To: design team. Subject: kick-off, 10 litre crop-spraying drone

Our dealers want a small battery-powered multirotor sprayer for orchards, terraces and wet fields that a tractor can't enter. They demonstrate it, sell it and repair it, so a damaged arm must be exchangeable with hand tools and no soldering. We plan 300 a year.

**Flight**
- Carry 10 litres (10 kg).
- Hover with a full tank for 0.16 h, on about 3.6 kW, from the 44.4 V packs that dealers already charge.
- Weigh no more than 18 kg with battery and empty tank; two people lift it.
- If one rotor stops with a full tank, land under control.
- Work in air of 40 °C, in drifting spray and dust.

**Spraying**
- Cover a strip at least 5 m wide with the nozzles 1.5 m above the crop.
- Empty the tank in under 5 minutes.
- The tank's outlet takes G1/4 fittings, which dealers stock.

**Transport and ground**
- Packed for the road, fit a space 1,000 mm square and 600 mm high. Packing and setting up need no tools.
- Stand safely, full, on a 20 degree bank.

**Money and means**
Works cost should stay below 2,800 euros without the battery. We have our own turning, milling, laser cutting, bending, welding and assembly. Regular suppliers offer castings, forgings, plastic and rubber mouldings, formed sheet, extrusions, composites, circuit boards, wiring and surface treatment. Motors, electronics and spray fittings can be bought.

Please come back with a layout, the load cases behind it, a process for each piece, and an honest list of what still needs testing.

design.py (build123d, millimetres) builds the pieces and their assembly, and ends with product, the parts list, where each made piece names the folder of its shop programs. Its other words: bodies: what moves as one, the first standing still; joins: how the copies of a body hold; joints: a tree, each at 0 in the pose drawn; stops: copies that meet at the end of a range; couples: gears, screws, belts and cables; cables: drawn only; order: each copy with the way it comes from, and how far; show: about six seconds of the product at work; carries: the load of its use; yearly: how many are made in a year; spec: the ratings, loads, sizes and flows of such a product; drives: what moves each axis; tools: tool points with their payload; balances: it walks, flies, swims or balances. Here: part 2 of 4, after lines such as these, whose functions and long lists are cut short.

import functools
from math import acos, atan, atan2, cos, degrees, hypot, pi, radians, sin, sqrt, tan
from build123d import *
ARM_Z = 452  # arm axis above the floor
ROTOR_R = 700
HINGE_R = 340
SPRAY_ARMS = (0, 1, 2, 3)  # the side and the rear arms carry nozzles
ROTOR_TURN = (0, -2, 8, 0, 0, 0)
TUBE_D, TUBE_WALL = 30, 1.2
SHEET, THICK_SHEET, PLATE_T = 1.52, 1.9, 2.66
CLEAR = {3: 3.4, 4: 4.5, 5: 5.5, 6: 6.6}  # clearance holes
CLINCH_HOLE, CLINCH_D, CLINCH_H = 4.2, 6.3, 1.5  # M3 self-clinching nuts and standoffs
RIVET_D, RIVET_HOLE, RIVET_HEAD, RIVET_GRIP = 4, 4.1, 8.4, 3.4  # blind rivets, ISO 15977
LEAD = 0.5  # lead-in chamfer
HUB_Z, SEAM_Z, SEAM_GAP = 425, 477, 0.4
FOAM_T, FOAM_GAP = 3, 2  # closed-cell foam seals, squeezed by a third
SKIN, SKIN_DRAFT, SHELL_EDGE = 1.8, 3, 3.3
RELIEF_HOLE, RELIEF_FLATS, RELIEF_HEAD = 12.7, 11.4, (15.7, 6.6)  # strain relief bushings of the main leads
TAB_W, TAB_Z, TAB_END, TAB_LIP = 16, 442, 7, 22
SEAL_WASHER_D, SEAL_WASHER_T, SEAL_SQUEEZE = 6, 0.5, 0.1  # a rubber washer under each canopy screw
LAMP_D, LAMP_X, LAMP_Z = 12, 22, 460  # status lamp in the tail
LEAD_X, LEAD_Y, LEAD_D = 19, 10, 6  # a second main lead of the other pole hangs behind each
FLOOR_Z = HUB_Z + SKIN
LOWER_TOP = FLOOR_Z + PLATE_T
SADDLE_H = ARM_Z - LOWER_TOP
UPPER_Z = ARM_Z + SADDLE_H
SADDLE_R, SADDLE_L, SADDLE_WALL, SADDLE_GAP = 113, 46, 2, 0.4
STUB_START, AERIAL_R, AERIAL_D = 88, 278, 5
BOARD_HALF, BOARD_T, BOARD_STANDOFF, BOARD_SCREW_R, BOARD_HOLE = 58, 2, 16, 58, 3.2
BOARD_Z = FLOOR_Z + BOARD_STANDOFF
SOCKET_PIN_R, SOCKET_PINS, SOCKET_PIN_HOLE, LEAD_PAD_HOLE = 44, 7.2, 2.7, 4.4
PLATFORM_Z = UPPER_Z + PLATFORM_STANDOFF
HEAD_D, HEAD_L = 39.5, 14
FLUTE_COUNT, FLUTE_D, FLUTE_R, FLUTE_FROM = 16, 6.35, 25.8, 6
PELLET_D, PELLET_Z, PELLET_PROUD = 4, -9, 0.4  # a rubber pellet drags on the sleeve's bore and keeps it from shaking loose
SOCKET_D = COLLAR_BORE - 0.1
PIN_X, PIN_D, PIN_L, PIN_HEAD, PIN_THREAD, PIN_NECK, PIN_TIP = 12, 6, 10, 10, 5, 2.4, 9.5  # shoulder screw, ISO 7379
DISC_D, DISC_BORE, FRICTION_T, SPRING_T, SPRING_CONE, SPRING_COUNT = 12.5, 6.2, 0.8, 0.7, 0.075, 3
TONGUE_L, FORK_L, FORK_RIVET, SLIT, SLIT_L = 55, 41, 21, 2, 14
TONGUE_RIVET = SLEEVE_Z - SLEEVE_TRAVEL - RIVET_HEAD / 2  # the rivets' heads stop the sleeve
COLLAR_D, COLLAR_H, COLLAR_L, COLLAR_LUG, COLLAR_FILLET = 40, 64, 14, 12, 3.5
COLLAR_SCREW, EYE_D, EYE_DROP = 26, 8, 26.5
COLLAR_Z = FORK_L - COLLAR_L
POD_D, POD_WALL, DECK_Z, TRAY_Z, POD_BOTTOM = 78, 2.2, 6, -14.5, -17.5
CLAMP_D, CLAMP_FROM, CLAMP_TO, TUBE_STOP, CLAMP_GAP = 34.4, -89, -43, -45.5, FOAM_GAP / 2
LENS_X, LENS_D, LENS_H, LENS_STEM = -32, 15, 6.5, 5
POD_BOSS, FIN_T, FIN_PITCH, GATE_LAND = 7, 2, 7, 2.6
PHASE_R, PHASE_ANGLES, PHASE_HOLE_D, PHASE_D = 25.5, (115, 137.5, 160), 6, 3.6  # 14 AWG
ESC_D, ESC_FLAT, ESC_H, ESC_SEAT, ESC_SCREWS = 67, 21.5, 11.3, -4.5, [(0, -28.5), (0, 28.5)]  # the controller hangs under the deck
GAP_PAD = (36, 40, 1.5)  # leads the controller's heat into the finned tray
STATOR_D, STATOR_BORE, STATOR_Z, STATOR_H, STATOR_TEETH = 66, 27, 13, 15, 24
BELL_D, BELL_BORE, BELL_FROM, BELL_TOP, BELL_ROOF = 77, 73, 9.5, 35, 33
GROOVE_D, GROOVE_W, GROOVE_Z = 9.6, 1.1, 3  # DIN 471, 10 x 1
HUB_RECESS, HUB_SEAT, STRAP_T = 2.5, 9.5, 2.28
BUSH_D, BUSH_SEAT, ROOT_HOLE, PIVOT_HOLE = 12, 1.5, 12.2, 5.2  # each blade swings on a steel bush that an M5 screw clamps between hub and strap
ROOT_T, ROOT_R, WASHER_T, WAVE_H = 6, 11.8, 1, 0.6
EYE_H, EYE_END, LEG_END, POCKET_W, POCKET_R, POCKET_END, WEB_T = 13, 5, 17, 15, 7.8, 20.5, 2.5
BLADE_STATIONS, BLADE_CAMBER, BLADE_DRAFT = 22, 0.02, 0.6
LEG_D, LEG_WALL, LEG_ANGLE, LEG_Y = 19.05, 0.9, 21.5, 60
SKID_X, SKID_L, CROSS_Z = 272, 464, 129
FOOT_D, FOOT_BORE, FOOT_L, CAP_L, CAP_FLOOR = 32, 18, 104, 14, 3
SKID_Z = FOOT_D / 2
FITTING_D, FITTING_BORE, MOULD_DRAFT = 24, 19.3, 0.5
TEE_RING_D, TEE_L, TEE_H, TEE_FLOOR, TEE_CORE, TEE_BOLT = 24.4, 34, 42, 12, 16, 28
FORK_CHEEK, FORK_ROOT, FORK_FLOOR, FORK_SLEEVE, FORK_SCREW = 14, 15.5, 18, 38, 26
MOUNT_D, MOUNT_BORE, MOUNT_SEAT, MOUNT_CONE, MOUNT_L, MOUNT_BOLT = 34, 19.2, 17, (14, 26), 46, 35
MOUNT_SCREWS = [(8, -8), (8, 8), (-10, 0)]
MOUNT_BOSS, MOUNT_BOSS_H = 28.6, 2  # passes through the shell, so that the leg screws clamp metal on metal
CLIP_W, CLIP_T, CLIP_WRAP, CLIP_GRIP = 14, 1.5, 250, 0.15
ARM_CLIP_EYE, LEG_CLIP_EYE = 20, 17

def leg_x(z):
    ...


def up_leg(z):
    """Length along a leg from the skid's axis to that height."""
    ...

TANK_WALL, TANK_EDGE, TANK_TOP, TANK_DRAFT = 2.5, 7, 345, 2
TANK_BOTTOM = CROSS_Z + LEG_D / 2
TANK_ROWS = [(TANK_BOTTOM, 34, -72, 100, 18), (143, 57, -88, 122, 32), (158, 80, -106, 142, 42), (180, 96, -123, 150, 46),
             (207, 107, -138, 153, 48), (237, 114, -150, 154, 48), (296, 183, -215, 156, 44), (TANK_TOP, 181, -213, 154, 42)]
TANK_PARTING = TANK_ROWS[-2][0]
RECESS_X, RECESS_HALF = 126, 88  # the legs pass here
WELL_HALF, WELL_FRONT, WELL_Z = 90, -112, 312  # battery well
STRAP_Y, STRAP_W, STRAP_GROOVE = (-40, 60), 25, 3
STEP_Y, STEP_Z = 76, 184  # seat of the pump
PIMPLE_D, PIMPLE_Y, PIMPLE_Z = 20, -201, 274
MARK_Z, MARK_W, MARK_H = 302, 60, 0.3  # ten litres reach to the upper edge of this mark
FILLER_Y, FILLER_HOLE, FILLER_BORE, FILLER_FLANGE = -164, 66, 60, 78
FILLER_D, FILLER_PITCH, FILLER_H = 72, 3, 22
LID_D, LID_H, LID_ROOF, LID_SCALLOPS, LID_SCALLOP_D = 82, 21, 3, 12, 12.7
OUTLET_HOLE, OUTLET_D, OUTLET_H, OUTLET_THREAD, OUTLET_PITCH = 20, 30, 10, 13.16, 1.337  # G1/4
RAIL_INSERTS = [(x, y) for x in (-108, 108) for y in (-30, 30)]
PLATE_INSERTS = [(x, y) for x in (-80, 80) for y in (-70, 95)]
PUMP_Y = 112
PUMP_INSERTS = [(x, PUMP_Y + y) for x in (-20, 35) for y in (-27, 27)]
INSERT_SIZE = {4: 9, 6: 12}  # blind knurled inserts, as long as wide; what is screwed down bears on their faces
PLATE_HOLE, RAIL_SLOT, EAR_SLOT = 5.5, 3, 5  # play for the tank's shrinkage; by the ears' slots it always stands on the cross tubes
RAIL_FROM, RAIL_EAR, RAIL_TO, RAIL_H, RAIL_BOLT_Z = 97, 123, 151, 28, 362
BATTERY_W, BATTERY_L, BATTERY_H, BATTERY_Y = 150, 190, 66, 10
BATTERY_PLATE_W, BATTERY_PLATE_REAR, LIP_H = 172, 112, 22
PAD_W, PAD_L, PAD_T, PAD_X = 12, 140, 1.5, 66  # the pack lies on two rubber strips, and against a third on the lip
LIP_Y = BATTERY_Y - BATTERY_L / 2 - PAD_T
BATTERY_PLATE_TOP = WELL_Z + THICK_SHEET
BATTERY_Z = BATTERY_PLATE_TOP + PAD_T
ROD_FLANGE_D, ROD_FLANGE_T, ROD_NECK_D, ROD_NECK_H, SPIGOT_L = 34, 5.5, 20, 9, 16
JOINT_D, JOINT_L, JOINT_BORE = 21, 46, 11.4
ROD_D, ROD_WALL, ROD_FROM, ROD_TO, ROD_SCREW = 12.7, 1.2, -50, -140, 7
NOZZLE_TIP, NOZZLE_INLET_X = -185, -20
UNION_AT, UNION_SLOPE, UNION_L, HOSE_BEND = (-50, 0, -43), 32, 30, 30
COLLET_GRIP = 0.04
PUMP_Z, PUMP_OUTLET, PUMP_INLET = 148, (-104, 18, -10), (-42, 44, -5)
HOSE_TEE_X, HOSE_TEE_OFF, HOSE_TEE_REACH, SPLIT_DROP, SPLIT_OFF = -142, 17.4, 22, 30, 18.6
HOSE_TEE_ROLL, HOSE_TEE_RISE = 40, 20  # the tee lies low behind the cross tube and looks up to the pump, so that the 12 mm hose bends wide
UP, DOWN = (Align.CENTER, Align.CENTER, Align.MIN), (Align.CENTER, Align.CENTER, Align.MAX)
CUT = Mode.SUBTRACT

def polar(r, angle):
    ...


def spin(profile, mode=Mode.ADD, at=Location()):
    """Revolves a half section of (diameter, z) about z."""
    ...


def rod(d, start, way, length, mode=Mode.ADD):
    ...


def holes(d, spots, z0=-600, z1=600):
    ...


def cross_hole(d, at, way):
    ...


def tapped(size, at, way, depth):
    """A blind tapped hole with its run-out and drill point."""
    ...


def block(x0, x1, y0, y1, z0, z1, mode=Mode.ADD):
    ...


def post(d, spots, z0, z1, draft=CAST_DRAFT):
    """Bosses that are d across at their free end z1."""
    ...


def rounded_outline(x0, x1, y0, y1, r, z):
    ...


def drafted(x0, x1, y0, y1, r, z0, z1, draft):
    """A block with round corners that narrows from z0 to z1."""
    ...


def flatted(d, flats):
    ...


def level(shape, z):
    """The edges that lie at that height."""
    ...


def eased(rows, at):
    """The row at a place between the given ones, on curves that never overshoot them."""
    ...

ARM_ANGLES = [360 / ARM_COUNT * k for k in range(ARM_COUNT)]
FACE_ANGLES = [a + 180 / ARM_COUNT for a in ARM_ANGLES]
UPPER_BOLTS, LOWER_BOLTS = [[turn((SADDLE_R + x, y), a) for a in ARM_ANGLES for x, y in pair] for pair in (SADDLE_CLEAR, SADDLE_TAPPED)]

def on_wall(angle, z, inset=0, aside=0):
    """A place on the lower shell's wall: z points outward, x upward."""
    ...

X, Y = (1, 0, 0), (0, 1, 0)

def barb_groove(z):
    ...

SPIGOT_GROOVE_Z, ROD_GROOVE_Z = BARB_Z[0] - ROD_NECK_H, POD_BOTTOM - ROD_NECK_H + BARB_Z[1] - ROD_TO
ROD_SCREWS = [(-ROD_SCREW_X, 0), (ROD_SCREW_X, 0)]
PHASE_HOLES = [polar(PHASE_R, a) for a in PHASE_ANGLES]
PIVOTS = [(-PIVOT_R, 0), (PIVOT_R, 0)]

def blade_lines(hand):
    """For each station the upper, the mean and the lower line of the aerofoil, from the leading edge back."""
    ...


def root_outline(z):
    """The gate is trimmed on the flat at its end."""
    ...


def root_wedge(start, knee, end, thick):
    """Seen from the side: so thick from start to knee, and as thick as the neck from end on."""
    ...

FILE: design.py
def blade_root():
    """A high strap round the bush, whose legs sink into the neck; it is cored out between them."""
    lean = EYE_H * tan(radians(BLADE_DRAFT))
    with BuildPart() as root:
        add(Solid.make_loft([root_outline(z) for z in (-EYE_H / 2, 0, EYE_H / 2)], ruled=True))
        extrude(root_wedge(-2 * ROOT_R, EYE_END, LEG_END, EYE_H), 2 * ROOT_R, both=True, mode=Mode.INTERSECT)
        with BuildSketch() as pocket:
            Rectangle(POCKET_END, POCKET_W, align=(Align.MIN, Align.CENTER))
            Circle(POCKET_R, mode=CUT)
            fillet(pocket.vertices(), 0.8)
        extrude(amount=EYE_H, both=True, taper=-BLADE_DRAFT, mode=CUT)
        extrude(root_wedge(0, POCKET_R, POCKET_END, WEB_T), POCKET_W / 2 + 1, both=True)
        spin([(0, EYE_H / 2), (ROOT_HOLE + lean, EYE_H / 2), (ROOT_HOLE, 0), (ROOT_HOLE + lean, -EYE_H / 2), (0, -EYE_H / 2)], CUT)
    return root.part


def blade(hand):
    with BuildPart() as part:
        add(Solid.make_loft([Wire([Edge.make_spline(top), Edge.make_line(top[-1], low[-1]), Edge.make_spline(low[::-1]), Edge.make_line(low[0], top[0])]) for top, _, low in blade_lines(hand)]))
        add(blade_root())
    return part.part


def make_blade_ccw():
    return blade(1)


def make_blade_cw():
    return blade(-1)


# ================================================================ undercarriage
MOUNT_RISE = 8  # the turned blank ends at this height, above the sloping face's middle
MOUNT_OUTSIDE = [(FITTING_D - 2 * LEAD, -MOUNT_L), (FITTING_D, LEAD - MOUNT_L), (FITTING_D, -MOUNT_CONE[1]), (MOUNT_D, -MOUNT_CONE[0]), (MOUNT_D, MOUNT_RISE)]
MOUNT_INSIDE = [(10, MOUNT_RISE), (10, -MOUNT_SEAT), (MOUNT_BORE, -MOUNT_SEAT), (MOUNT_BORE, LEAD - MOUNT_L), (MOUNT_BORE + 2 * LEAD, -MOUNT_L)]
MOUNT_FACE = Plane(Rot(0, LEG_ANGLE, 0) * Pos(0, 0, SKIN))  # bears on the lower plate
MOUNT_TAP = 9


def make_leg_socket():
    with BuildPart() as socket:
        spin(MOUNT_OUTSIDE + MOUNT_INSIDE)
        split(bisect_by=MOUNT_FACE, keep=Keep.BOTTOM)
        with BuildSketch(MOUNT_FACE):
            Circle(MOUNT_D)
            Circle(MOUNT_BOSS / 2, mode=CUT)
        extrude(amount=-MOUNT_BOSS_H, mode=CUT)
        for x, y in MOUNT_SCREWS:
            tapped(4, MOUNT_FACE.from_local_coords((x, y)), -MOUNT_FACE.z_dir, MOUNT_TAP)
        cross_hole(CLEAR[4], (0, 0, -MOUNT_BOLT), Y)
    return socket.part


def taper(length):
    """What a moulded diameter gains over that length."""
    return 2 * length * tan(radians(MOULD_DRAFT))


def socket_mouth(depth, end):
    """The upper end of a moulded socket, with its lead-in."""
    return [(FITTING_BORE + taper(depth - LEAD), end - LEAD), (FITTING_BORE + taper(depth) + 2 * LEAD, end), (0, end)]


FORK_BORE = [(0, FORK_FLOOR), (FITTING_BORE, FORK_FLOOR), *socket_mouth(FORK_SLEEVE - FORK_FLOOR, FORK_SLEEVE)]


def make_cross_fork(cast=False):
    """z runs along the cross tube from the leg's axis."""
    with BuildPart() as fork:
        loss, tip, lean = taper(FORK_SLEEVE - FORK_ROOT), -FORK_CHEEK / 2, tan(radians(MOULD_DRAFT))
        outside = FITTING_D + taper(FORK_ROOT)
        spin([(0, FORK_ROOT), (outside - 0.5, FORK_ROOT), (outside - 0.5 - loss, FORK_SLEEVE), (0, FORK_SLEEVE)])
        add(drafted(-outside / 2, outside / 2, tip, -tip, 1, FORK_ROOT, FORK_SLEEVE, MOULD_DRAFT))
        with BuildPart(mode=Mode.PRIVATE) as cheeks:
            add(drafted(-outside / 2, outside / 2, tip, -tip, 1, FORK_ROOT, tip, MOULD_DRAFT))
            with BuildSketch(Plane.XZ):
                Polygon(*[(s * (FITTING_BORE / 2 - z * lean), z) for s, z in ((-1, tip), (1, tip), (1, FORK_ROOT), (-1, FORK_ROOT))], align=None)
            extrude(amount=FORK_CHEEK, both=True, mode=CUT)
            with BuildSketch(Plane.YZ):
                for s in (-1, 1):
                    with Locations((s * tip, tip)):
                        Rectangle(6, 6, rotation=45)
            extrude(amount=FITTING_D, both=True, mode=CUT)
        add(cheeks.part)
        spin(FORK_BORE, CUT)
        if not cast:
            for z in (0, FORK_SCREW):
                cross_hole(CLEAR[4], (0, 0, z), X)
    return fork.part


TEE_LEG_BORE = [(0, 0), (TEE_CORE, 0), (TEE_CORE + taper(TEE_FLOOR), TEE_FLOOR), (FITTING_BORE, TEE_FLOOR), *socket_mouth(TEE_H - TEE_FLOOR, TEE_H)]
TEE_SKID_BORE = [(0, 0), (FITTING_BORE, 0), *socket_mouth(TEE_L / 2, TEE_L / 2)]


def make_skid_tee(cast=False):
    with BuildPart() as tee:
        rod(TEE_RING_D, (0, -TEE_L / 2, 0), Y, TEE_L)
        Cylinder(FITTING_D / 2, TEE_H, align=UP)
        spin(TEE_LEG_BORE, CUT)
        for side in (-90, 90):
            spin(TEE_SKID_BORE, CUT, Rot(side, 0, 0))
        if not cast:
            for z in (0, TEE_BOLT):
                cross_hole(CLEAR[4], (0, 0, z), X)
    return tee.part


def make_foot_cap():
    with BuildPart() as cap:
        Cylinder(FOOT_D / 2, CAP_L, align=UP)
        fillet(level(cap.part, 0), 3)
        holes(FOOT_BORE, [(0, 0)], CAP_FLOOR, CAP_L)
    return cap.part


def hose_clip(tube, hose, eye):
    """A C that springs over the tube, with an eye for the hose; both halves have draft."""
    lean = CLIP_W / 2 * tan(radians(MOULD_DRAFT))

    def ring(d, grow):
        return [(0, -CLIP_W / 2), (d + 2 * grow * lean, -CLIP_W / 2), (d, 0), (d + 2 * grow * lean, CLIP_W / 2), (0, CLIP_W / 2)]

    with BuildPart() as clip:
        spin(ring(tube + 2 * CLIP_T - 2 * CLIP_GRIP, -1))
        spin(ring(hose + 0.4 + 2 * CLIP_T, -1), at=Pos(0, -eye))
        add([drafted(-1.5, 1.5, -eye, -tube / 2 + 1, 0.5, 0, side * CLIP_W / 2, MOULD_DRAFT) for side in (-1, 1)])
        spin(ring(tube - 2 * CLIP_GRIP, 1), CUT)
        spin(ring(hose + 0.4, 1), CUT, Pos(0, -eye))
        mouth = tube / 2 * sin(radians(180 - CLIP_WRAP / 2))
        for side in (-1, 1):
            add(Solid.make_loft([Wire.make_polygon([(s * (mouth + gain + k * 4), tube / 4 + k * 16, z) for s, k in ((-1, 0), (1, 0), (1, 1), (-1, 1))]) for gain, z in ((-0.4, 0), (lean - 0.4, side * CLIP_W / 2))], ruled=True), mode=CUT)
    return clip.part


def make_arm_clip():
    return hose_clip(TUBE_D, 6, ARM_CLIP_EYE)


def make_leg_clip():
    return hose_clip(LEG_D, 8, LEG_CLIP_EYE)


# ================================================================ tank
TANK_POCKETS = [(6, RAIL_INSERTS, TANK_TOP, -1), (4, PLATE_INSERTS, WELL_Z, -1), (4, PUMP_INSERTS, STEP_Z, 1)]


def tank_row(z, inset, rows):
    """Height, half width, front, rear and corner radius there, moved in by inset square to the wall."""
    near = [(eased(rows, z + inset * sin(radians(a))), inset * cos(radians(a))) for a in range(-90, 91, 3)]
    half, corner = min((row[1] - gain, row[4] - gain) for row, gain in near)
    return z, half, max(row[2] + gain for row, gain in near), min(row[3] - gain for row, gain in near), corner


def tank_section(z, half, front, rear, corner):
    return rounded_outline(-half, half, front, rear, corner, z).outer_wire()


def leg_way(side, inset):
    """The recess for two legs, with draft both ways from the parting."""
    sections = []
    for z in (TANK_ROWS[-3][0], TANK_PARTING, TANK_TOP + 2):
        gain = inset + abs(z - TANK_PARTING) * tan(radians(TANK_DRAFT))
        sections.append(rounded_outline(*sorted((side * (RECESS_X - gain), side * 2 * RECESS_X)), -RECESS_HALF - gain, RECESS_HALF + gain, 14 + gain, z).outer_wire())
    return Solid.make_loft(sections, ruled=True)


@functools.cache
def tank_body(inset):
    bowl, funnel, band = TANK_ROWS[:-2], TANK_ROWS[-3:-1], TANK_ROWS[-2:]
    low, waist = TANK_BOTTOM + inset, bowl[-1][0] + inset / 2
    knee = [tank_row(TANK_PARTING - 4 + 0.7 * inset, inset, funnel), tank_row(TANK_PARTING + 0.42 * inset, inset, band), tank_row(TANK_PARTING + 6, inset, band)]
    with BuildPart() as tank:
        sections = [tank_section(*tank_row(low + (waist - low) * (k / 11) ** 1.7, inset, bowl)) for k in range(12)]
        add(Solid.make_loft(sections))
        with BuildPart(mode=Mode.PRIVATE) as head:
            rounding = [tank_section(*[(1 - t) ** 2 * a + 2 * t * (1 - t) * b + t * t * c for a, b, c in zip(*knee)]) for t in (0, 1 / 3, 2 / 3, 1)]
            add(Solid.make_loft([sections[-1], *rounding, tank_section(*tank_row(TANK_TOP - inset, inset, band))], ruled=True))
            fillet(level(head.part, TANK_TOP - inset), TANK_EDGE - inset)
        add(head.part)
        with BuildPart(mode=Mode.PRIVATE) as pimple:
            post(PIMPLE_D - 2 * inset, [(0, PIMPLE_Y)], TANK_PARTING + 2, PIMPLE_Z + inset, TANK_DRAFT)
            fillet(level(pimple.part, PIMPLE_Z + inset), 9 - inset)
        add(pimple.part)
        fillet(tank.edges(Select.NEW).filter_by(lambda e: (e @ 0.5).Z > PIMPLE_Z + 5), 1.5 + inset)
        add([leg_way(side, inset) for side in (-1, 1)], mode=CUT)
        with BuildPart(mode=Mode.PRIVATE) as well:
            add(drafted(-WELL_HALF - inset, WELL_HALF + inset, WELL_FRONT - inset, 2 * RECESS_X, 10 + inset, TANK_TOP + 2, WELL_Z - inset, TANK_DRAFT))
            fillet(level(well.part, WELL_Z - inset), 2.5 + inset)
        add(well.part, mode=CUT)
        for y in STRAP_Y:
            half, wide = BATTERY_W / 2 + 7 + inset, STRAP_W / 2 + 2 + inset
            with BuildPart(mode=Mode.PRIVATE) as groove:
                add(drafted(-half, half, y - wide, y + wide, 4 + inset, WELL_Z + 1, WELL_Z - STRAP_GROOVE - inset, TANK_DRAFT))
                fillet(level(groove.part, WELL_Z - STRAP_GROOVE - inset), 1 + inset)
            add(groove.part, mode=CUT)
        with BuildPart(mode=Mode.PRIVATE) as step:
            add(drafted(-RECESS_X, RECESS_X, STEP_Y - 2 - inset, 2 * RECESS_X, 10, TANK_BOTTOM - 2, STEP_Z + inset, TANK_DRAFT))
            fillet(level(step.part, STEP_Z + inset), 5 + inset)
        add(step.part, mode=CUT)
        for size, spots, z, way in TANK_POCKETS:
            floor = z + way * (INSERT_SIZE[size] + inset)
            with BuildPart(mode=Mode.PRIVATE) as pockets:
                post(INSERT_SIZE[size] + 2 * inset, spots, z - way, floor, 0)
                fillet(level(pockets.part, floor), 0.5 + inset)
            add(pockets.part, mode=CUT)
        if not inset:
            front = TANK_ROWS[-2][2]
            add(drafted(-MARK_W / 2, MARK_W / 2, front - MARK_H, front + TANK_WALL, 1, TANK_PARTING, MARK_Z, TANK_DRAFT))
    return tank.part


def make_tank():
    with BuildPart() as tank:
        add(tank_body(0))
        add(tank_body(TANK_WALL), mode=CUT)
        holes(FILLER_HOLE, [(0, FILLER_Y)], TANK_TOP - 2 * TANK_WALL, TANK_TOP + 1)
        holes(OUTLET_HOLE, [(0, 0)], TANK_BOTTOM - 1, TANK_BOTTOM + 2 * TANK_WALL)
    return tank.part


FILLER_OUTSIDE = [(FILLER_D - 4, FILLER_H), (FILLER_D, FILLER_H - 2), (FILLER_D, 8), (FILLER_D - 4, 8), (FILLER_D - 4, 3), (FILLER_FLANGE, 3), (FILLER_FLANGE, 0),
                  (FILLER_HOLE - 0.1, 0), (FILLER_HOLE - 0.1, LEAD - TANK_WALL), (FILLER_HOLE - 0.1 - 2 * LEAD, -TANK_WALL)]


def make_filler_neck():
    with BuildPart() as neck:
        spin(FILLER_OUTSIDE + [(FILLER_BORE, -TANK_WALL), (FILLER_BORE, FILLER_H)])
    return neck.part


LID_OUTSIDE = [(LID_D - 4, LID_H), (LID_D, LID_H - 2), (LID_D, 0)]
LID_RELIEF, LID_CORE, LID_VENT = (12, 16.5), 68.8, 6
LID_INSIDE = [(FILLER_D, 0), (FILLER_D, LID_RELIEF[0]), (FILLER_D + 1, LID_RELIEF[0]), (FILLER_D + 1, LID_RELIEF[1]), (LID_CORE, LID_RELIEF[1]), (LID_CORE, LID_H - LID_ROOF),
              (LID_VENT, LID_H - LID_ROOF), (LID_VENT, LID_H)]
LID_SCALLOP_R = LID_D / 2 + LID_SCALLOP_D / 2 - 1.5


def make_filler_cap():
    with BuildPart() as lid:
        spin(LID_OUTSIDE + LID_INSIDE)
        holes(LID_SCALLOP_D, [polar(LID_SCALLOP_R, 360 * k / LID_SCALLOPS) for k in range(LID_SCALLOPS)], FLUTE_FROM, LID_H + 1)
    return lid.part


def make_cap_gasket():
    with BuildPart() as gasket:
        Cylinder(LID_CORE / 2 + 0.2, FOAM_T, align=UP)
        holes(FILLER_BORE - 2, [(0, 0)])
    return gasket.part


OUTLET_OUTSIDE = [(OUTLET_D - 2, -OUTLET_H), (OUTLET_D, 1 - OUTLET_H), (OUTLET_D, 0), (OUTLET_HOLE - 0.1, 0), (OUTLET_HOLE - 0.1, TANK_WALL - LEAD), (OUTLET_HOLE - 0.1 - 2 * LEAD, TANK_WALL)]


def make_outlet_boss():
    with BuildPart() as boss:
        spin(OUTLET_OUTSIDE + [(OUTLET_THREAD, TANK_WALL), (OUTLET_THREAD, -OUTLET_H)])
    return boss.part


RAIL_HALF = LEG_Y - LEG_D / 2
RAIL_SETBACK, RAIL_CORNER = 7, 5


def make_tank_rail():
    with BuildPart() as rail:
        with BuildSketch(Plane.YZ.offset(RAIL_EAR)):
            with Locations((0, RAIL_H)):
                RectangleRounded(2 * RAIL_HALF, 2 * RAIL_H, 2 * PLATE_T)
                RectangleRounded(2 * (RAIL_HALF - PLATE_T), 2 * (RAIL_H - PLATE_T), PLATE_T, mode=CUT)
                Rectangle(3 * RAIL_HALF, 2 * RAIL_H, align=(Align.CENTER, Align.MIN), mode=CUT)
        extrude(amount=RAIL_TO - RAIL_EAR)
        block(RAIL_FROM, RAIL_EAR, RAIL_SETBACK - RAIL_HALF, RAIL_HALF - RAIL_SETBACK, 0, PLATE_T)
        fillet(rail.edges().filter_by(Axis.Z).group_by(Axis.X)[0], RAIL_CORNER)
        with BuildSketch():
            with Locations(*[p for p in RAIL_INSERTS if p[0] > 0]):
                SlotCenterToCenter(RAIL_SLOT, CLEAR[6])
        extrude(amount=PLATE_T, mode=CUT)
        with BuildSketch(Plane.XZ):
            with Locations((leg_x(RAIL_BOLT_Z), RAIL_BOLT_Z - TANK_TOP)):
                SlotCenterToCenter(EAR_SLOT, CLEAR[4], rotation=90)
        extrude(amount=LEG_Y, both=True, mode=CUT)
    return rail.part


LIP_START = LIP_Y + THICK_SHEET  # where the bend begins


def battery_floor():
    with BuildSketch() as floor:
        with Locations((0, LIP_START)):
            Rectangle(BATTERY_PLATE_W, BATTERY_PLATE_REAR - LIP_START, align=(Align.CENTER, Align.MIN))
        fillet(floor.vertices().group_by(Axis.Y)[-1], 9)
        with Locations(*[(s * (BATTERY_W / 2 + 1), y) for s in (-1, 1) for y in STRAP_Y]):
            SlotOverall(STRAP_W + 6, 4, rotation=90, mode=CUT)
        for s in (-1, 1):
            with Locations(*[(s * 31, BATTERY_Y + 20 * k - 15) for k in range(-3, 6)]):
                SlotOverall(54, 11, rotation=s * 20, mode=CUT)
        with Locations(*PLATE_INSERTS):
            Circle(PLATE_HOLE / 2, mode=CUT)
    return floor.sketch


def make_battery_plate():
    with BuildPart() as plate:
        with BuildSketch(Plane.YZ):
            with Locations((LIP_START + LIP_H, LIP_H)):
                RectangleRounded(2 * (LIP_H + 2 * THICK_SHEET), 2 * LIP_H, 2 * THICK_SHEET)
                RectangleRounded(2 * (LIP_H + THICK_SHEET), 2 * (LIP_H - THICK_SHEET), THICK_SHEET, mode=CUT)
            with Locations((LIP_START, 0)):
                Rectangle(LIP_H, LIP_H, align=(Align.MAX, Align.MIN), mode=Mode.INTERSECT)
        extrude(amount=BATTERY_PLATE_W / 2, both=True)
        fillet(plate.edges().filter_by(Axis.Y).group_by(Axis.Z)[-1], RAIL_CORNER)
        extrude(battery_floor(), THICK_SHEET)
    return plate.part


def make_battery_pad():
    with BuildPart() as pad:
        with BuildSketch():
            RectangleRounded(PAD_W, PAD_L, 2)
        extrude(amount=PAD_T)
    return pad.part


# ================================================================ drop rods (z down from the face that bears on the pod)
ROD_FLANGE_OUTSIDE = [(ROD_FLANGE_D, 0), (ROD_FLANGE_D, LEAD - ROD_FLANGE_T), (ROD_FLANGE_D - 2 * LEAD, -ROD_FLANGE_T), (ROD_NECK_D, -ROD_FLANGE_T), (ROD_NECK_D, -ROD_NECK_H),
                      (ROD_D, -ROD_NECK_H), (ROD_D, 1.5 - ROD_NECK_H - SPIGOT_L), (ROD_D - 1.5, -ROD_NECK_H - SPIGOT_L)]


def make_rod_flange():
    with BuildPart() as flange:
        spin(ROD_FLANGE_OUTSIDE + [(8, -ROD_NECK_H - SPIGOT_L), (8, 0)])
        barb_groove(SPIGOT_GROOVE_Z)
        holes(CLEAR[3], ROD_SCREWS)
    return flange.part


def make_rod_joint():
    with BuildPart() as joint:
        spin([(JOINT_BORE, 0), (JOINT_D, 0), (JOINT_D, 5 - JOINT_L), (JOINT_D - 4, -JOINT_L), (JOINT_BORE, -JOINT_L)])
    return joint.part


# ================================================================ standard parts
def socket_recess(af, top, depth):
    with BuildSketch(Plane.XY.offset(top)) as recess:
        RegularPolygon(af / 2, 6, major_radius=False)
    extrude(recess.sketch, -depth, mode=CUT)


def shank(d, length):
    return [(0, -length), (0.76 * d, -length), (d, 0.12 * d - length), (d, 0)]


def make_cap_screw(d, length):  # ISO 4762
    head, key = {3: (5.5, 2.5), 4: (7, 3), 5: (8.5, 4)}[d]
    with BuildPart() as screw:
        spin(shank(d, length) + [(head, 0), (head, 0.9 * d), (0.9 * head, d), (0, d)])
        socket_recess(key, d, 0.55 * d)
    return screw.part


def make_button_screw(d, length):  # ISO 7380
    head, high, key = {3: (5.7, 1.65, 2), 4: (7.6, 2.2, 2.5), 6: (10.5, 3.3, 4)}[d]
    with BuildPart() as screw:
        spin(shank(d, length) + [(head, 0), (head, 0.15 * high), (0.9 * head, 0.4 * high), (0.45 * head, high), (0, high)])
        socket_recess(key, high, 0.6 * high)
    return screw.part


def make_tapping_screw():  # 2.9 x 6.5
    with BuildPart() as screw:
        spin([(0, -6.5), (0.6, -6.5), (2.9, -4.2), (2.9, 0), (5.5, 0), (5.5, 1.4), (3.6, 2.4), (0, 2.4)])
        for x, y in ((1.4, 0.35), (0.35, 1.4)):
            block(-x, x, -y, y, 1.1, 3, CUT)
    return screw.part


def make_wave_washer(shaft, outside, high):  # 0.2 thick, at its working height
    wave = (high - 0.2) / 2
    rims = [Edge.make_spline([(*polar(d / 2, a), wave * (1 + cos(radians(3 * a)))) for a in range(0, 360, 10)], periodic=True) for d in (shaft + 0.2, outside)]
    with BuildPart() as washer:
        extrude(Face.make_surface_from_curves(*rims), amount=0.2, dir=(0, 0, 1))
    return washer.part


def make_lock_nut():  # ISO 10511, M4
    d, af, high, top = 4, 7, 3.2, 5
    with BuildPart() as nut:
        with BuildSketch():
            RegularPolygon(af / 2, 6, major_radius=False)
        extrude(amount=high)
        spin([(0, high), (af - 0.45, high), (af - 1.5, top), (0, top)])
        holes(d, [(0, 0)])
    return nut.part


def make_ring(bore, outside, z0, z1):
    with BuildPart() as ring:
        spin([(bore, z0), (outside, z0), (outside, z1), (bore, z1)])
    return ring.part


def make_clinch_nut():
    with BuildPart() as nut:
        spin([(3, -0.9), (CLINCH_HOLE, -0.9), (CLINCH_HOLE, 0), (CLINCH_D, 0), (CLINCH_D, CLINCH_H), (3, CLINCH_H)])
    return nut.part


def make_hinge_pin():  # ISO 7379, 6 x 10; z = 0 at the end of the shoulder
    neck, tip, top = -PIN_NECK, -PIN_TIP, PIN_L + 4.5
    with BuildPart() as pin:
        spin([(0, tip), (PIN_THREAD - 0.96, tip), (PIN_THREAD, tip + 0.48), (PIN_THREAD, neck), (3.86, neck), (3.86, 0), (PIN_D - 0.36, 0), (PIN_D, 0.18), (PIN_D, PIN_L - 2),
              (0.94 * PIN_D, PIN_L - 2), (0.94 * PIN_D, PIN_L), (PIN_HEAD, PIN_L), (PIN_HEAD, top - 0.4), (PIN_HEAD - 0.8, top), (0, top)])
        socket_recess(3, top, 2.4)
    return pin.part


def make_disc_spring():  # DIN 2093 A 12.5, at its working height
    with BuildPart() as spring:
        spin([(DISC_D, 0), (DISC_D, SPRING_T), (DISC_BORE, SPRING_T + SPRING_CONE), (DISC_BORE, SPRING_CONE)])
    return spring.part


def make_blind_rivet():  # as set, with the stump of its mandrel
    with BuildPart() as rivet:
        spin([(0, 0.5), (2.5, 0.5), (2.5, 1.7), (5.4, 1.4), (RIVET_HEAD, 0.6), (RIVET_HEAD, 0), (RIVET_D, 0), (RIVET_D, -RIVET_GRIP), (5.8, -RIVET_GRIP - 1), (5.8, -RIVET_GRIP - 2),
              (4.3, -RIVET_GRIP - 4), (2.5, -RIVET_GRIP - 5), (0, -RIVET_GRIP - 5)])
    return rivet.part


def make_insert(size):
    outside = INSERT_SIZE[size]
    with BuildPart() as insert:
        spin([(size, 0), (outside, 0), (outside, LEAD - outside), (outside - 2 * LEAD, -outside), (0, -outside), (0, 1.5 - outside), (size, 1.5 - outside)])
    return insert.part


def make_circlip():  # DIN 471, 10 x 1
    with BuildPart() as clip:
        with BuildSketch():
            with Locations((0, 0.3)):
                Circle(GROOVE_D / 2 + 1.5)
            with Locations((-2.7, -5.9), (2.7, -5.9)):
                RectangleRounded(3, 3.3, 0.8)
                Circle(0.75, mode=CUT)
            Circle(GROOVE_D / 2, mode=CUT)
            Rectangle(2.4, 10, align=(Align.CENTER, Align.MAX), mode=CUT)
        extrude(amount=1)
    return clip.part


def make_grommet(hole, bore, outside, panel, lip):
    with BuildPart() as grommet:
        spin([(bore, lip), (outside - 2, lip), (outside, lip - 1), (outside, 0), (hole, 0), (hole, -panel), (outside, -panel), (outside, 1 - panel - lip), (outside - 2, -panel - lip), (bore, -panel - lip)])
    return grommet.part


def make_strain_relief():
    head, high = RELIEF_HEAD
    with BuildPart() as bushing:
        spin([(0, 0), (RELIEF_HOLE - 0.2, 0), (RELIEF_HOLE - 0.2, -PLATE_T - 0.1), (RELIEF_HOLE + 1, -PLATE_T - 0.1), (RELIEF_HOLE - 1.8, -9.9), (0, -9.9)])
        Box(2 * head, RELIEF_FLATS - 0.2, 2 * head, mode=Mode.INTERSECT)
        extrude(flatted(head, RELIEF_FLATS + 2.4), high)
        holes(LEAD_D + 0.2, [(0, 0)])
        block(-head, head, -0.15, 0.15, -head, 0, CUT)
    return bushing.part


def make_eye_bush():
    with BuildPart() as bush:
        spin([(6.5, -1), (EYE_D + 2, -1), (EYE_D + 2, 0), (EYE_D - 0.1, 0), (EYE_D - 0.1, COLLAR_L + 0.1), (EYE_D + 0.7, COLLAR_L + 0.1), (EYE_D - 0.6, COLLAR_L + 2), (6.5, COLLAR_L + 2)])
        block(-0.6, 0.6, -EYE_D, EYE_D, COLLAR_L / 3, 2 * COLLAR_L, CUT)
    return bush.part


def make_lock_pellet():
    with BuildPart() as pellet:
        Cylinder(PELLET_D / 2 + 0.15, PELLET_D + PELLET_PROUD, align=UP)
    return pellet.part


# ================================================================ bought units
def make_stator():
    with BuildPart() as stator:
        spin([(STATOR_BORE, 0), (STATOR_D - 24, 0), (STATOR_D - 24, STATOR_H), (STATOR_BORE, STATOR_H)])
        spin([(STATOR_D - 3, 0), (STATOR_D, 0), (STATOR_D, STATOR_H), (STATOR_D - 3, STATOR_H)])
        with PolarLocations(STATOR_D / 2 - 7, STATOR_TEETH):
            with Locations((0, 0, STATOR_H / 2)):
                Box(11.4, 5, STATOR_H + 4)
        with PolarLocations(STATOR_D / 2 - 0.7, STATOR_TEETH, start_angle=180 / STATOR_TEETH):
            Box(3, 1.6, 3 * STATOR_H, mode=CUT)
    return stator.part


def keyed(w, h):
    """Outline of a plug's nose: two corners of one end are cut off, so that it enters one way only."""
    with BuildSketch() as outline:
        Rectangle(w, h)
        chamfer(outline.vertices().group_by(Axis.X)[0], h / 3)
    return outline.sketch


def cased(w, l, h, nose=None, sockets=()):
    with BuildPart() as case:
        extrude(rounded_outline(-w / 2, w / 2, -l / 2, l / 2, 3, 0), h)
        chamfer(level(case.part, h), 0.8)
        for place in sockets:
            extrude(place * keyed(*nose[:2]), -nose[2], mode=CUT)
    return case.part


def make_plug(nose, length):
    """z points away from the socket."""
    w, h, depth = nose
    with BuildPart() as plug:
        extrude(keyed(w + COLLET_GRIP, h + COLLET_GRIP), -depth)
        extrude(rounded_outline(-w / 2 - h / 8, w / 2 + h / 8, -0.625 * h, 0.625 * h, h / 4, 0), length)
    return plug.part


CONTROLLER_SIZE, RECEIVER_SIZE, POWER_SIZE, REGULATOR_SIZE = (54, 40, 16), (36, 24, 12), (28, 40, 12), (34, 47, 24)
RECEIVER_Y, MODULE_Y, ANTENNA_H = 47, 103, 9
# Keyed plugs, as width, height and depth of the nose
SIGNAL_NOSE, SIGNAL_PLUG_L, SIGNAL_H, SIGNAL_PITCH = (7, 3.6, 5), 5, 7.5, 7
PUMP_NOSE, PUMP_PLUG_L = (9, 4.2, 6), 7
MAIN_NOSE, MAIN_PLUG_L, MAIN_PLUG_Z, MAIN_POLES = (38, 16, 14), 26, 33, 20
AERIAL_NOSE, AERIAL_PORT_X, AERIAL_PLUG_L, AERIAL_PLUG_H = (2.4, 3), 12, 6, 4  # round coaxial plugs on top of the receiver
FC_X, FC_Y = CONTROLLER_SIZE[0] / 2, CONTROLLER_SIZE[1] / 2
ARM_PORTS = [(1, 0), (1, 1), (-1, 1), (-1, 0), (-1, -1), (1, -1)]  # side and row
METER_PORT, POWER_PORT_X, CORNER_PORT_X = (1, 2), 8, 20
SIGNAL_SOCKETS = [*[Plane((side * FC_X, row * SIGNAL_PITCH, SIGNAL_H), x_dir=(0, 0, 1), z_dir=(side, 0, 0)).location for side, row in (*ARM_PORTS, METER_PORT)],
                  *[Plane((x, end * FC_Y, SIGNAL_H), x_dir=(0, 0, 1), z_dir=(0, end, 0)).location
                    for x, end in ((POWER_PORT_X, -1), *[(s * CORNER_PORT_X, e) for s in (-1, 1) for e in (-1, 1)])]]
PUMP_SOCKET = Pos(-6, 16, REGULATOR_SIZE[2])


def make_receiver():
    with BuildPart() as receiver:
        add(cased(*RECEIVER_SIZE))
        holes(AERIAL_NOSE[0], [(-AERIAL_PORT_X, 0), (AERIAL_PORT_X, 0)], RECEIVER_SIZE[2] - AERIAL_NOSE[1], RECEIVER_SIZE[2])
    return receiver.part


def make_aerial_plug():  # its lead leaves along x
    with BuildPart() as plug:
        Cylinder((AERIAL_NOSE[0] + COLLET_GRIP) / 2, AERIAL_NOSE[1], align=DOWN)
        Cylinder(2.4, AERIAL_PLUG_H, align=UP)
        rod(3, (0, 0, AERIAL_PLUG_H / 2), X, AERIAL_PLUG_L)
    return plug.part


def make_speed_controller():  # its three wells take the phase wires, which are soldered from below
    with BuildPart() as controller:
        Cylinder(ESC_D / 2, ESC_H, align=DOWN)
        block(ESC_FLAT, ESC_D, -ESC_D, ESC_D, -ESC_H, 0, CUT)
        post(POD_BOSS, ESC_SCREWS, 0, CLAMP_GAP, 0)
        holes(CLEAR[3], ESC_SCREWS)
        holes(6.5, ESC_SCREWS + PHASE_HOLES, -ESC_H, ESC_SEAT)
        holes(PHASE_D, PHASE_HOLES)
    return controller.part


def make_gap_pad():
    with BuildPart() as pad:
        Box(*GAP_PAD, align=DOWN)
    return pad.part

def make_pod_lens():  # shows the controller's light; bedded in silicone, which keeps spray out of the pod
    with BuildPart() as lens:
        Cylinder(LENS_D / 2, LENS_H, align=DOWN)
        fillet(level(lens.part, -LENS_H), LENS_H - 1.5)
        Cylinder(LENS_STEM / 2 - 0.05, TRAY_Z + POD_WALL - POD_BOTTOM, align=UP)
    return lens.part


def make_satellite_antenna():
    with BuildPart() as puck:
        spin([(0, 0), (34, 0), (38, -2), (38, -ANTENNA_H), (0, -ANTENNA_H)])
    return puck.part


def make_status_lamp():
    with BuildPart() as lamp:
        spin([(0, -10), (LAMP_D, -10), (LAMP_D, 0), (LAMP_D + 4, 0), (LAMP_D + 4, 1.5), (LAMP_D - 3, 3.5), (0, 3.5)])
    return lamp.part


def make_aerial():
    with BuildPart() as aerial:
        spin([(0, -3.5), (AERIAL_D - 1, -3.5), (AERIAL_D + 1, -1.5), (AERIAL_D, -1.5), (AERIAL_D, 0), (7, 0), (7, 8), (5.5, 10), (5, 48), (3, 50), (0, 50)])
    return aerial.part


XT_W, XT_H, XT_L, PLUG_L = 15.6, 8.2, 15.4, 9


def make_arm_socket():  # XT60PW
    with BuildPart() as socket:
        block(-1.9, XT_L, -XT_W / 2, XT_W / 2, 0, XT_H)
        block(XT_L - 7, XT_L, 1 - XT_W / 2, XT_W / 2 - 1, 1, XT_H - 1, CUT)
        for s in (-1, 1):
            rod(SOCKET_PIN_HOLE - 0.2, (0, s * SOCKET_PINS / 2, 0), (0, 0, -1), BOARD_T + 1)
    return socket.part


def make_arm_plug():  # XT60
    with BuildPart() as plug:
        block(XT_L - 7, XT_L, 0.98 - XT_W / 2, XT_W / 2 - 0.98, 0.98, XT_H - 0.98)
        block(XT_L, XT_L + PLUG_L, -XT_W / 2, XT_W / 2, 0, XT_H)
    return plug.part


MAIN_SOCKET = Plane((0, BATTERY_L / 2, MAIN_PLUG_Z), x_dir=X, z_dir=Y).location


def make_battery():
    with BuildPart() as battery:
        with BuildSketch(Plane.XZ):
            RectangleRounded(BATTERY_W, BATTERY_H, 4, align=(Align.CENTER, Align.MIN))
        extrude(amount=BATTERY_L / 2, both=True)
        extrude(MAIN_SOCKET * keyed(*MAIN_NOSE[:2]), -MAIN_NOSE[2], mode=CUT)
    return battery.part


def make_battery_strap():
    high = BATTERY_Z + BATTERY_H - WELL_Z
    with BuildPart() as strap:
        with BuildSketch(Plane.XZ):
            with Locations((0, high / 2)):
                RectangleRounded(BATTERY_W + 2.4, high + 2.4, 3)
                RectangleRounded(BATTERY_W, high, 1.8, mode=CUT)
        extrude(amount=STRAP_W / 2, both=True)
    return strap.part


def push_fit(hose, start, way, length):
    """A push-in socket for that hose."""
    wide = hose + 5
    spin([(0, 0), (wide - 2, 0), (wide - 2, length - 11), (wide, length - 10), (wide, length - 2.5), (hose + 2, length - 2.5), (hose + 2, length - 1.2), (wide - 1, length - 1.2), (wide - 1, length), (0, length)],
         at=Plane(start, z_dir=way).location)


def fitting(*ports):
    with BuildPart() as body:
        for hose, way, length in ports:
            push_fit(hose, (0, 0, 0), way, length)
        Sphere(max(p[0] for p in ports) / 2 + 1.8)
        for hose, way, length in ports:
            rod(hose, (0, 0, 0), way, length, CUT)
    return body.part


def make_hose_union():
    return fitting((6, (0, 0, 1), UNION_L / 2), (6, (0, 0, -1), UNION_L / 2))


def make_nozzle_hose():
    """From the middle of the union to the bottom of the nozzle's inlet."""
    out, down = polar(1, -UNION_SLOPE)
    straight = (NOZZLE_INLET_X - UNION_AT[0] - HOSE_BEND * (1 + down)) / out
    start, knee = [(UNION_AT[0] + s * out, 0, UNION_AT[2] + s * down) for s in (1, straight)]
    plumb = (NOZZLE_INLET_X, 0, knee[2] - HOSE_BEND * out)
    with BuildPart() as hose:
        with BuildLine() as run:
            Line(start, knee)
            TangentArc(knee, plumb, tangent=(out, 0, down))
            Line(plumb, (NOZZLE_INLET_X, 0, ROD_TO + NOZZLE_INLET_Z - 14))
        for d, mode in ((6 + COLLET_GRIP, Mode.ADD), (4, CUT)):
            with BuildSketch(Plane(start, z_dir=(out, 0, down))):
                Circle(d / 2)
            sweep(path=run.wire(), mode=mode)
    return hose.part


def make_delivery_tee():
    return fitting((8, X, HOSE_TEE_REACH), (8, (-1, 0, 0), HOSE_TEE_REACH), (12, Y, HOSE_TEE_REACH))


SPLIT_REACH = 18


def make_branch_tee():
    return fitting((6, Y, SPLIT_REACH), (6, (0, -1, 0), SPLIT_REACH), (8, (0, 0, -1), SPLIT_REACH))


def make_cable_tie(tube, off):
    """Drawn tight round a tube and the 8 mm socket of a tee beside it."""
    slant = degrees(acos((tube - 13) / 2 / off))
    with BuildPart() as tie:
        with BuildSketch():
            for gain, mode in ((1, Mode.ADD), (0, CUT)):
                (x, y), (u, v) = polar(tube / 2 + gain, slant), polar(6.5 + gain, slant)
                with BuildLine():
                    ThreePointArc((x, y), (-tube / 2 - gain, 0), (x, -y))
                    ThreePointArc((off + u, v), (off + 6.5 + gain, 0), (off + u, -v))
                    for s in (-1, 1):
                        Line((x, s * y), (off + u, s * v))
                make_face(mode=mode)
            with Locations((off + 8.8, 0)):
                Rectangle(3.6, 4.5)
        extrude(amount=1.25, both=True)
    return tie.part


def make_clip_tie(tube, hose, eye):
    """Drawn tight round a hose clip, its eye and the tube in its mouth."""
    shell = tube / 2 + CLIP_T - CLIP_GRIP
    circles = [((0, 0), shell), ((0, -eye), hose / 2 + 0.2 + CLIP_T)]
    slant = degrees(acos((shell - circles[1][1]) / eye)) - 90
    with BuildPart() as tie:
        with BuildSketch():
            for gain, mode in ((1, Mode.ADD), (0, CUT)):
                (x, y), (u, v) = [polar(r + gain, slant) for _, r in circles]
                tip, crest = polar(shell + gain, CLIP_WRAP / 2 - 85), polar(tube / 2 + gain, CLIP_WRAP / 2 - 85 + degrees(acos(tube / 2 / shell)))
                with BuildLine():
                    ThreePointArc((u, v - eye), (0, -eye - circles[1][1] - gain), (-u, v - eye))
                    ThreePointArc(crest, (0, tube / 2 + gain), (-crest[0], crest[1]))
                    for s in (-1, 1):
                        Line((s * u, v - eye), (s * x, y))
                        ThreePointArc((s * x, y), (s * (shell + gain), 0), (s * tip[0], tip[1]))
                        Line((s * tip[0], tip[1]), (s * crest[0], crest[1]))
                make_face(mode=mode)
            with Locations((shell + 2.3, 0)):
                Rectangle(3.6, 4.5)
        extrude(amount=1.25, both=True)
    return tie.part


ELBOW_AXIS, ELBOW_REACH, ELBOW_TURN, ELBOW_THREAD, ELBOW_BORE = 17.5, 30, 15, 9, 8.4
SEAL_D, SEAL_T, SEAL_GAP = 18, 1.5, 1.2  # flat seal on top of the elbow, squeezed by a fifth
ELBOW_SEAT = TANK_BOTTOM - OUTLET_H - SEAL_GAP


def make_outlet_elbow():  # G1/4, 12 mm hose
    with BuildPart() as elbow:
        with BuildSketch():
            RegularPolygon(9.5, 6, major_radius=False)
        extrude(amount=5.5)
        spin([(0, -ELBOW_THREAD), (OUTLET_THREAD - 1.6, -ELBOW_THREAD), (OUTLET_THREAD, 0.8 - ELBOW_THREAD), (OUTLET_THREAD, 5.5), (20, 5.5), (20, ELBOW_AXIS), (0, ELBOW_AXIS)])
        with Locations((0, 0, ELBOW_AXIS)):
            Sphere(10.5)
        rod(20.6, (0, 0, ELBOW_AXIS), X, ELBOW_REACH - 3)
        rod(16, (0, 0, ELBOW_AXIS), X, ELBOW_REACH)
        holes(ELBOW_BORE, [(0, 0)], -ELBOW_THREAD, ELBOW_AXIS + 4)
        rod(8.2, (0, 0, ELBOW_AXIS), X, ELBOW_REACH, CUT)
        rod(12.2, (7, 0, ELBOW_AXIS), X, ELBOW_REACH, CUT)
    return elbow.part


def make_strainer():  # stands in the elbow's bore, and comes out of the tank with it
    with BuildPart() as strainer:
        stem = ELBOW_BORE + COLLET_GRIP
        spin([(7, -8), (stem, -8), (stem, 0), (11, 0), (11, 40), (0, 40), (0, 39), (9.6, 39), (9.6, 1), (7, 1)])
        for z in range(9, 39, 7):
            for way in (X, Y):
                cross_hole(4.5, (0, 0, z), way)
    return strainer.part


def make_vent_valve():  # lets air into the tank and no liquid out
    with BuildPart() as valve:
        spin([(3, 1.5), (LID_VENT + 4, 1.5), (LID_VENT + 4, 0), (LID_VENT + 0.3, 0), (LID_VENT + 0.3, -LID_ROOF), (LID_VENT + 2, -LID_ROOF), (LID_VENT - 1, -LID_ROOF - 3),
              (3, -LID_ROOF - 9), (1, -LID_ROOF - 9), (3, -LID_ROOF - 3)])
    return valve.part


def make_pump_body():
    foot = STEP_Z - PUMP_Z
    xs, ys = zip(*[(x, y - PUMP_Y) for x, y in PUMP_INSERTS])
    with BuildPart() as pump:
        rod(44, (-36, 0, 0), X, 80)
        with BuildSketch(Plane.YZ.offset(-86)):
            RectangleRounded(54, 50, 12)
        extrude(amount=50)
        block(min(xs) + 8, max(xs) - 8, -9, 9, 18, foot - 1)
        extrude(rounded_outline(min(xs) - 6, max(xs) + 6, min(ys) - 5, max(ys) + 5, 4, foot), -3)
        push_fit(12, (-80, *PUMP_OUTLET[1:]), (-1, 0, 0), -80 - PUMP_OUTLET[0])
        rod(16, (-66, 20, PUMP_INLET[2]), Y, PUMP_INLET[1] - 12)
        push_fit(12, (-72, *PUMP_INLET[1:]), X, PUMP_INLET[0] + 72)
        rod(12.2, PUMP_OUTLET, X, 16, CUT)
        rod(12, PUMP_INLET, (-1, 0, 0), 14, CUT)
        spin([(0, -62), (20, -62), (20, -40), (6.1, -40), (6.1, -30), (29, -30), (29, 32), (6.1, 32), (6.1, 45), (0, 45)], CUT, Rot(0, 90, 0))
        holes(CLEAR[4], zip(xs, ys), foot - 3, foot)
    return pump.part


def make_pump_rotor():
    with BuildPart() as rotor:
        spin([(0, -46), (6, -46), (6, -29.9), (28, -29.9), (28, 31.9), (6, 31.9), (6, 43), (0, 43)], at=Rot(0, 90, 0))
        rod(14, (-45, 0, 1.5), (-1, 0, 0), 12)
    return rotor.part


METER_L = 56


def make_flow_meter():
    with BuildPart() as meter:
        rod(12 + COLLET_GRIP, (-14, 0, 0), X, METER_L / 2)
        rod(34, (METER_L / 2 - 6, -10, 5), Y, 20)
        push_fit(12, (METER_L / 2, 0, 0), X, METER_L / 2)
        rod(8, (-14, 0, 0), X, 2 * METER_L, CUT)
        rod(12.2, (METER_L - 14, 0, 0), X, 14, CUT)
    return meter.part


NOZZLE_CAP_Z, NOZZLE_INLET_Z = -22, 6


def make_nozzle_body():
    """z = 0 at the end of the drop rod."""
    with BuildPart() as body:
        spin([(ROD_D + 0.1, 13), (17, 13), (17, -4), (19, -6), (19, NOZZLE_CAP_Z), (15, NOZZLE_CAP_Z), (15, NOZZLE_CAP_Z - 10), (4, NOZZLE_CAP_Z - 10), (4, -10), (0, -10), (0, 0), (ROD_D + 0.1, 0)])
        rod(10, (-6, 0, -13), (-1, 0, 0), -NOZZLE_INLET_X - 1)
        push_fit(6, (NOZZLE_INLET_X, 0, -13), (0, 0, 1), NOZZLE_INLET_Z + 13)
        rod(16, (0, 6, -13), Y, 16)  # the diaphragm that stops drips
        rod(4, (0, 0, -13), (-1, 0, 0), -NOZZLE_INLET_X + 1, CUT)
        holes(6, [(NOZZLE_INLET_X, 0)], -14, NOZZLE_INLET_Z)
        rod(3.1, (0, 0, ROD_SCREW), Y, 12, CUT)
    return body.part


def make_nozzle_cap():
    tip = NOZZLE_TIP - ROD_TO - NOZZLE_CAP_Z
    with BuildPart() as cap:
        spin([(15, 0), (22, 0), (22, -13), (18, tip + 6), (11, tip + 3), (8, tip), (1.2, tip), (1.2, tip + 4), (4, tip + 6), (4, -10), (15, -10)])
        with PolarLocations(11, 6):
            Box(2.4, 2.4, 12, align=DOWN)
        block(-0.5, 0.5, -6, 6, tip, tip + 1.5, CUT)  # flat fan slit
    return cap.part


# ================================================================ places
FLIP = Rot(180, 0, 0)
ALONG = Plane.YZ.location  # turns a piece's z along the arm, and its y upward
TO_X, TO_Y = Rot(0, 90, 0), Rot(-90, 0, 0)
ARMS = [Pos(0, 0, ARM_Z) * Rot(0, 0, a) for a in ARM_ANGLES]
HINGES = [arm * Pos(HINGE_R) * ALONG for arm in ARMS]
PODS = [arm * Pos(ROTOR_R) for arm in ARMS]
PROPS = [pod * Rot(0, 0, 90 + a) * Pos(0, 0, BELL_TOP) for pod, a in zip(PODS, ROTOR_TURN)]
BELLS = [prop * Pos(0, 0, -BELL_TOP) for prop in PROPS]
SPRAY_PODS = [PODS[k] for k in SPRAY_ARMS]
BLADE_SEATS = [prop * Pos(x, y, HUB_SEAT) for prop in PROPS for x, y in PIVOTS]
BLADES = [seat * Pos(0, 0, WASHER_T + EYE_H / 2) * Rot(0, 0, 90) for seat in BLADE_SEATS]
SIDES = [Rot(0, 0, 0), Rot(0, 0, 180)]
LEGS = [side * Pos(SKID_X, y, SKID_Z) * Rot(0, -LEG_ANGLE, 0) for side in SIDES for y in (-LEG_Y, LEG_Y)]
LEG_TOPS = [leg * Pos(0, 0, up_leg(HUB_Z)) for leg in LEGS]
REAR_LEGS = [LEGS[1], LEGS[2]]
SKIDS = [side * Pos(SKID_X, 0, SKID_Z) * Rot(0, -LEG_ANGLE, 0) for side in SIDES]
SKID_ENDS = [skid * end * Pos(0, -SKID_L / 2) * TO_Y for skid in SKIDS for end in SIDES]
FORKS = [side * Plane((leg_x(CROSS_Z), y, CROSS_Z), x_dir=(0, -way, 0), z_dir=(-1, 0, 0)).location for side, way in zip(SIDES, (1, -1)) for y in (-LEG_Y, LEG_Y)]
TABS = [on_wall(a, TAB_Z) * Pos(0, 0, -SKIN) * FLIP for a in FACE_ANGLES]
SOCKETS = [Rot(0, 0, a) * Pos(SOCKET_PIN_R, 0, BOARD_Z + BOARD_T) for a in ARM_ANGLES]
PUMP = Pos(0, PUMP_Y, PUMP_Z)
ELBOW = Pos(0, 0, ELBOW_SEAT) * Rot(0, 0, ELBOW_TURN) * FLIP
FILLER = Pos(0, FILLER_Y, TANK_TOP)
LID_Z = FILLER_H + FOAM_GAP + LID_ROOF - LID_H
HOSE_Y = LEG_Y + LEG_CLIP_EYE
ARM_CLIP_R = dict(zip(SPRAY_ARMS, (425, 528, 528, 528)))
LEG_CLIP_Z, CROSS_CLIP_X, RED_CLIP_X = (208, 262), (-105, 100), 50
ARM_CLIPS = [ARMS[k] * Pos(r) * ALONG for k, r in ARM_CLIP_R.items()]
LEG_CLIPS = [*[leg * Pos(0, 0, up_leg(z)) * Rot(0, 0, a) for leg, z, a in zip(REAR_LEGS, LEG_CLIP_Z, (135, 45))],
             *[Pos(x, LEG_Y, CROSS_Z) * TO_X * Rot(0, 0, 180 - roll) for x, roll in zip(CROSS_CLIP_X, (HOSE_TEE_ROLL, 0))]]
RED_CLIP = Pos(RED_CLIP_X, -LEG_Y, CROSS_Z) * TO_X * Rot(0, 0, 180)
SPLITS = [leg * Pos(SPLIT_OFF, 0, up_leg(HUB_Z) - SPLIT_DROP) for leg in REAR_LEGS]
HOSE_TEE_SEAT = Pos(HOSE_TEE_X, LEG_Y, CROSS_Z) * Rot(-HOSE_TEE_ROLL, 0, 0)
DELIVERY_TEE = HOSE_TEE_SEAT * Pos(0, HOSE_TEE_OFF) * Rot(HOSE_TEE_ROLL + HOSE_TEE_RISE, 0, 0)
UNIONS = [pod * Pos(*UNION_AT) * Rot(0, 90 + UNION_SLOPE, 0) for pod in SPRAY_PODS]
AERIALS = [ARMS[k] * Pos(AERIAL_R, 0, -TUBE_D / 2) * FLIP for k in (4, 5)]
AERIAL_PLUGS = [Pos(0, RECEIVER_Y, PLATFORM_Z + SHEET + RECEIVER_SIZE[2]) * Rot(0, 0, a) * Pos(AERIAL_PORT_X) for a in (180, 0)]
BATTERY = Pos(0, BATTERY_Y, BATTERY_Z)
BATTERY_PADS = [*[Pos(x, BATTERY_Y, BATTERY_PLATE_TOP) for x in (-PAD_X, PAD_X)], Pos(0, LIP_Y, WELL_Z + LIP_H - 2 - PAD_W / 2) * TO_Y * Rot(0, 0, 90)]
CONTROLLER, REGULATOR = Pos(0, 0, PLATFORM_Z + SHEET), Pos(0, MODULE_Y, LOWER_TOP)
MAIN_PLUG, PUMP_PLUG, SIGNAL_PLUGS = BATTERY * MAIN_SOCKET, REGULATOR * PUMP_SOCKET, [CONTROLLER * socket for socket in SIGNAL_SOCKETS]


def across(place, z, half):
    """Bolt and nut on either side of a piece, along its x."""
    return place * Pos(half, 0, z) * TO_X, place * Pos(-half, 0, z) * Rot(0, -90, 0) * Rot(0, 0, 90)


# Bolts across a socket work as pins: their self-locking nuts are only run up to 0.5 N m. All other screws into metal take thread locker.
TUBE_BOLTS, TUBE_NUTS = zip(*[pair for leg, top, fork in zip(LEGS, LEG_TOPS, FORKS) for pair in (
    across(leg, 0, TEE_RING_D / 2), across(leg, TEE_BOLT, FITTING_D / 2), across(fork, 0, FITTING_D / 2),
    across(top * Rot(0, 0, 90), -MOUNT_BOLT, FITTING_D / 2), across(fork, FORK_SCREW, FITTING_D / 2))])
RAIL_BOLTS, RAIL_SEATS = zip(*[across(leg * Pos(0, -s * PLATE_T / 2) * Rot(0, 0, -90 * s), up_leg(RAIL_BOLT_Z), (LEG_D + PLATE_T) / 2) for leg, s in zip(LEGS, (-1, 1, -1, 1))])


def at_spots(spots, z, base=Location(), down=False):
    return [base * Pos(x, y, z) * (FLIP if down else Location()) for x, y in spots]


SADDLE_SCREWS = at_spots(UPPER_BOLTS, UPPER_Z) + at_spots(LOWER_BOLTS, FLOOR_Z, down=True)
LOCATING_SCREWS = [arm * Pos(SADDLE_R, 0, SADDLE_H + PLATE_T) for arm in ARMS]
HINGE_RIVETS = [place for h in HINGES for z in (TONGUE_RIVET, FORK_RIVET) for place in across(h, z, SOCKET_D / 2)]
TAB_NUTS = [tab * Pos(0, 0, SHEET) for tab in TABS]
CRUSH_SLEEVES = [leg * Pos(0, -LEG_D / 2, up_leg(z)) * TO_Y for leg in LEGS for z in (CROSS_Z, RAIL_BOLT_Z)]
RAIL_WASHERS, RAIL_NUTS = RAIL_SEATS, tuple(seat * Pos(0, 0, 0.8) for seat in RAIL_SEATS)
PELLETS = [h * Pos(PELLET_D - HEAD_D / 2, 0, PELLET_Z) * Rot(0, -90, 0) for h in HINGES]
EYE_BUSHES = [HINGES[k] * Pos(0, -EYE_DROP, FORK_L) * FLIP for k in SPRAY_ARMS]
NOZZLE_CAPS = [Pos(pod.position) * Pos(0, 0, ROD_TO + NOZZLE_CAP_Z) * Rot(0, 0, 90) for pod in SPRAY_PODS]  # each fan spreads across the line of flight
CANOPY_WASHERS = [on_wall(a, TAB_Z) for a in FACE_ANGLES]
CANOPY_SCREWS = [seat * Pos(0, 0, SEAL_WASHER_T - SEAL_SQUEEZE) for seat in CANOPY_WASHERS]
COLLAR_SCREWS = [h * Pos(COLLAR_LUG / 2, COLLAR_SCREW, COLLAR_Z + COLLAR_L / 2) * TO_X for h in HINGES]
PINS = [h * Pos(PIN_X) * TO_Y for h in HINGES]
ARM_GROMMETS = [on_wall(a, ARM_Z) for a in ARM_ANGLES]
NOZZLE_SCREWS = [pod * Pos(0, 8.5, ROD_TO + ROD_SCREW) * TO_Y for pod in SPRAY_PODS]

if __name__ == "__main__":
    m3x8, m3x10, m3x12, m4x12 = make_cap_screw(3, 8), make_cap_screw(3, 10), make_cap_screw(3, 12), make_cap_screw(4, 12)
    m3x20, m4x10, m4_nut, m3x6 = make_cap_screw(3, 20), make_cap_screw(4, 10), make_lock_nut(), make_cap_screw(3, 6)
    rivet, leg_clip = make_blind_rivet(), make_leg_clip()

    def copies(piece, places):
        return [place * piece for place in places]

    def on_pods(piece, spots, z, down=False, pods=PODS):
        return copies(piece, [place for pod in pods for place in at_spots(spots, z, pod, down)])
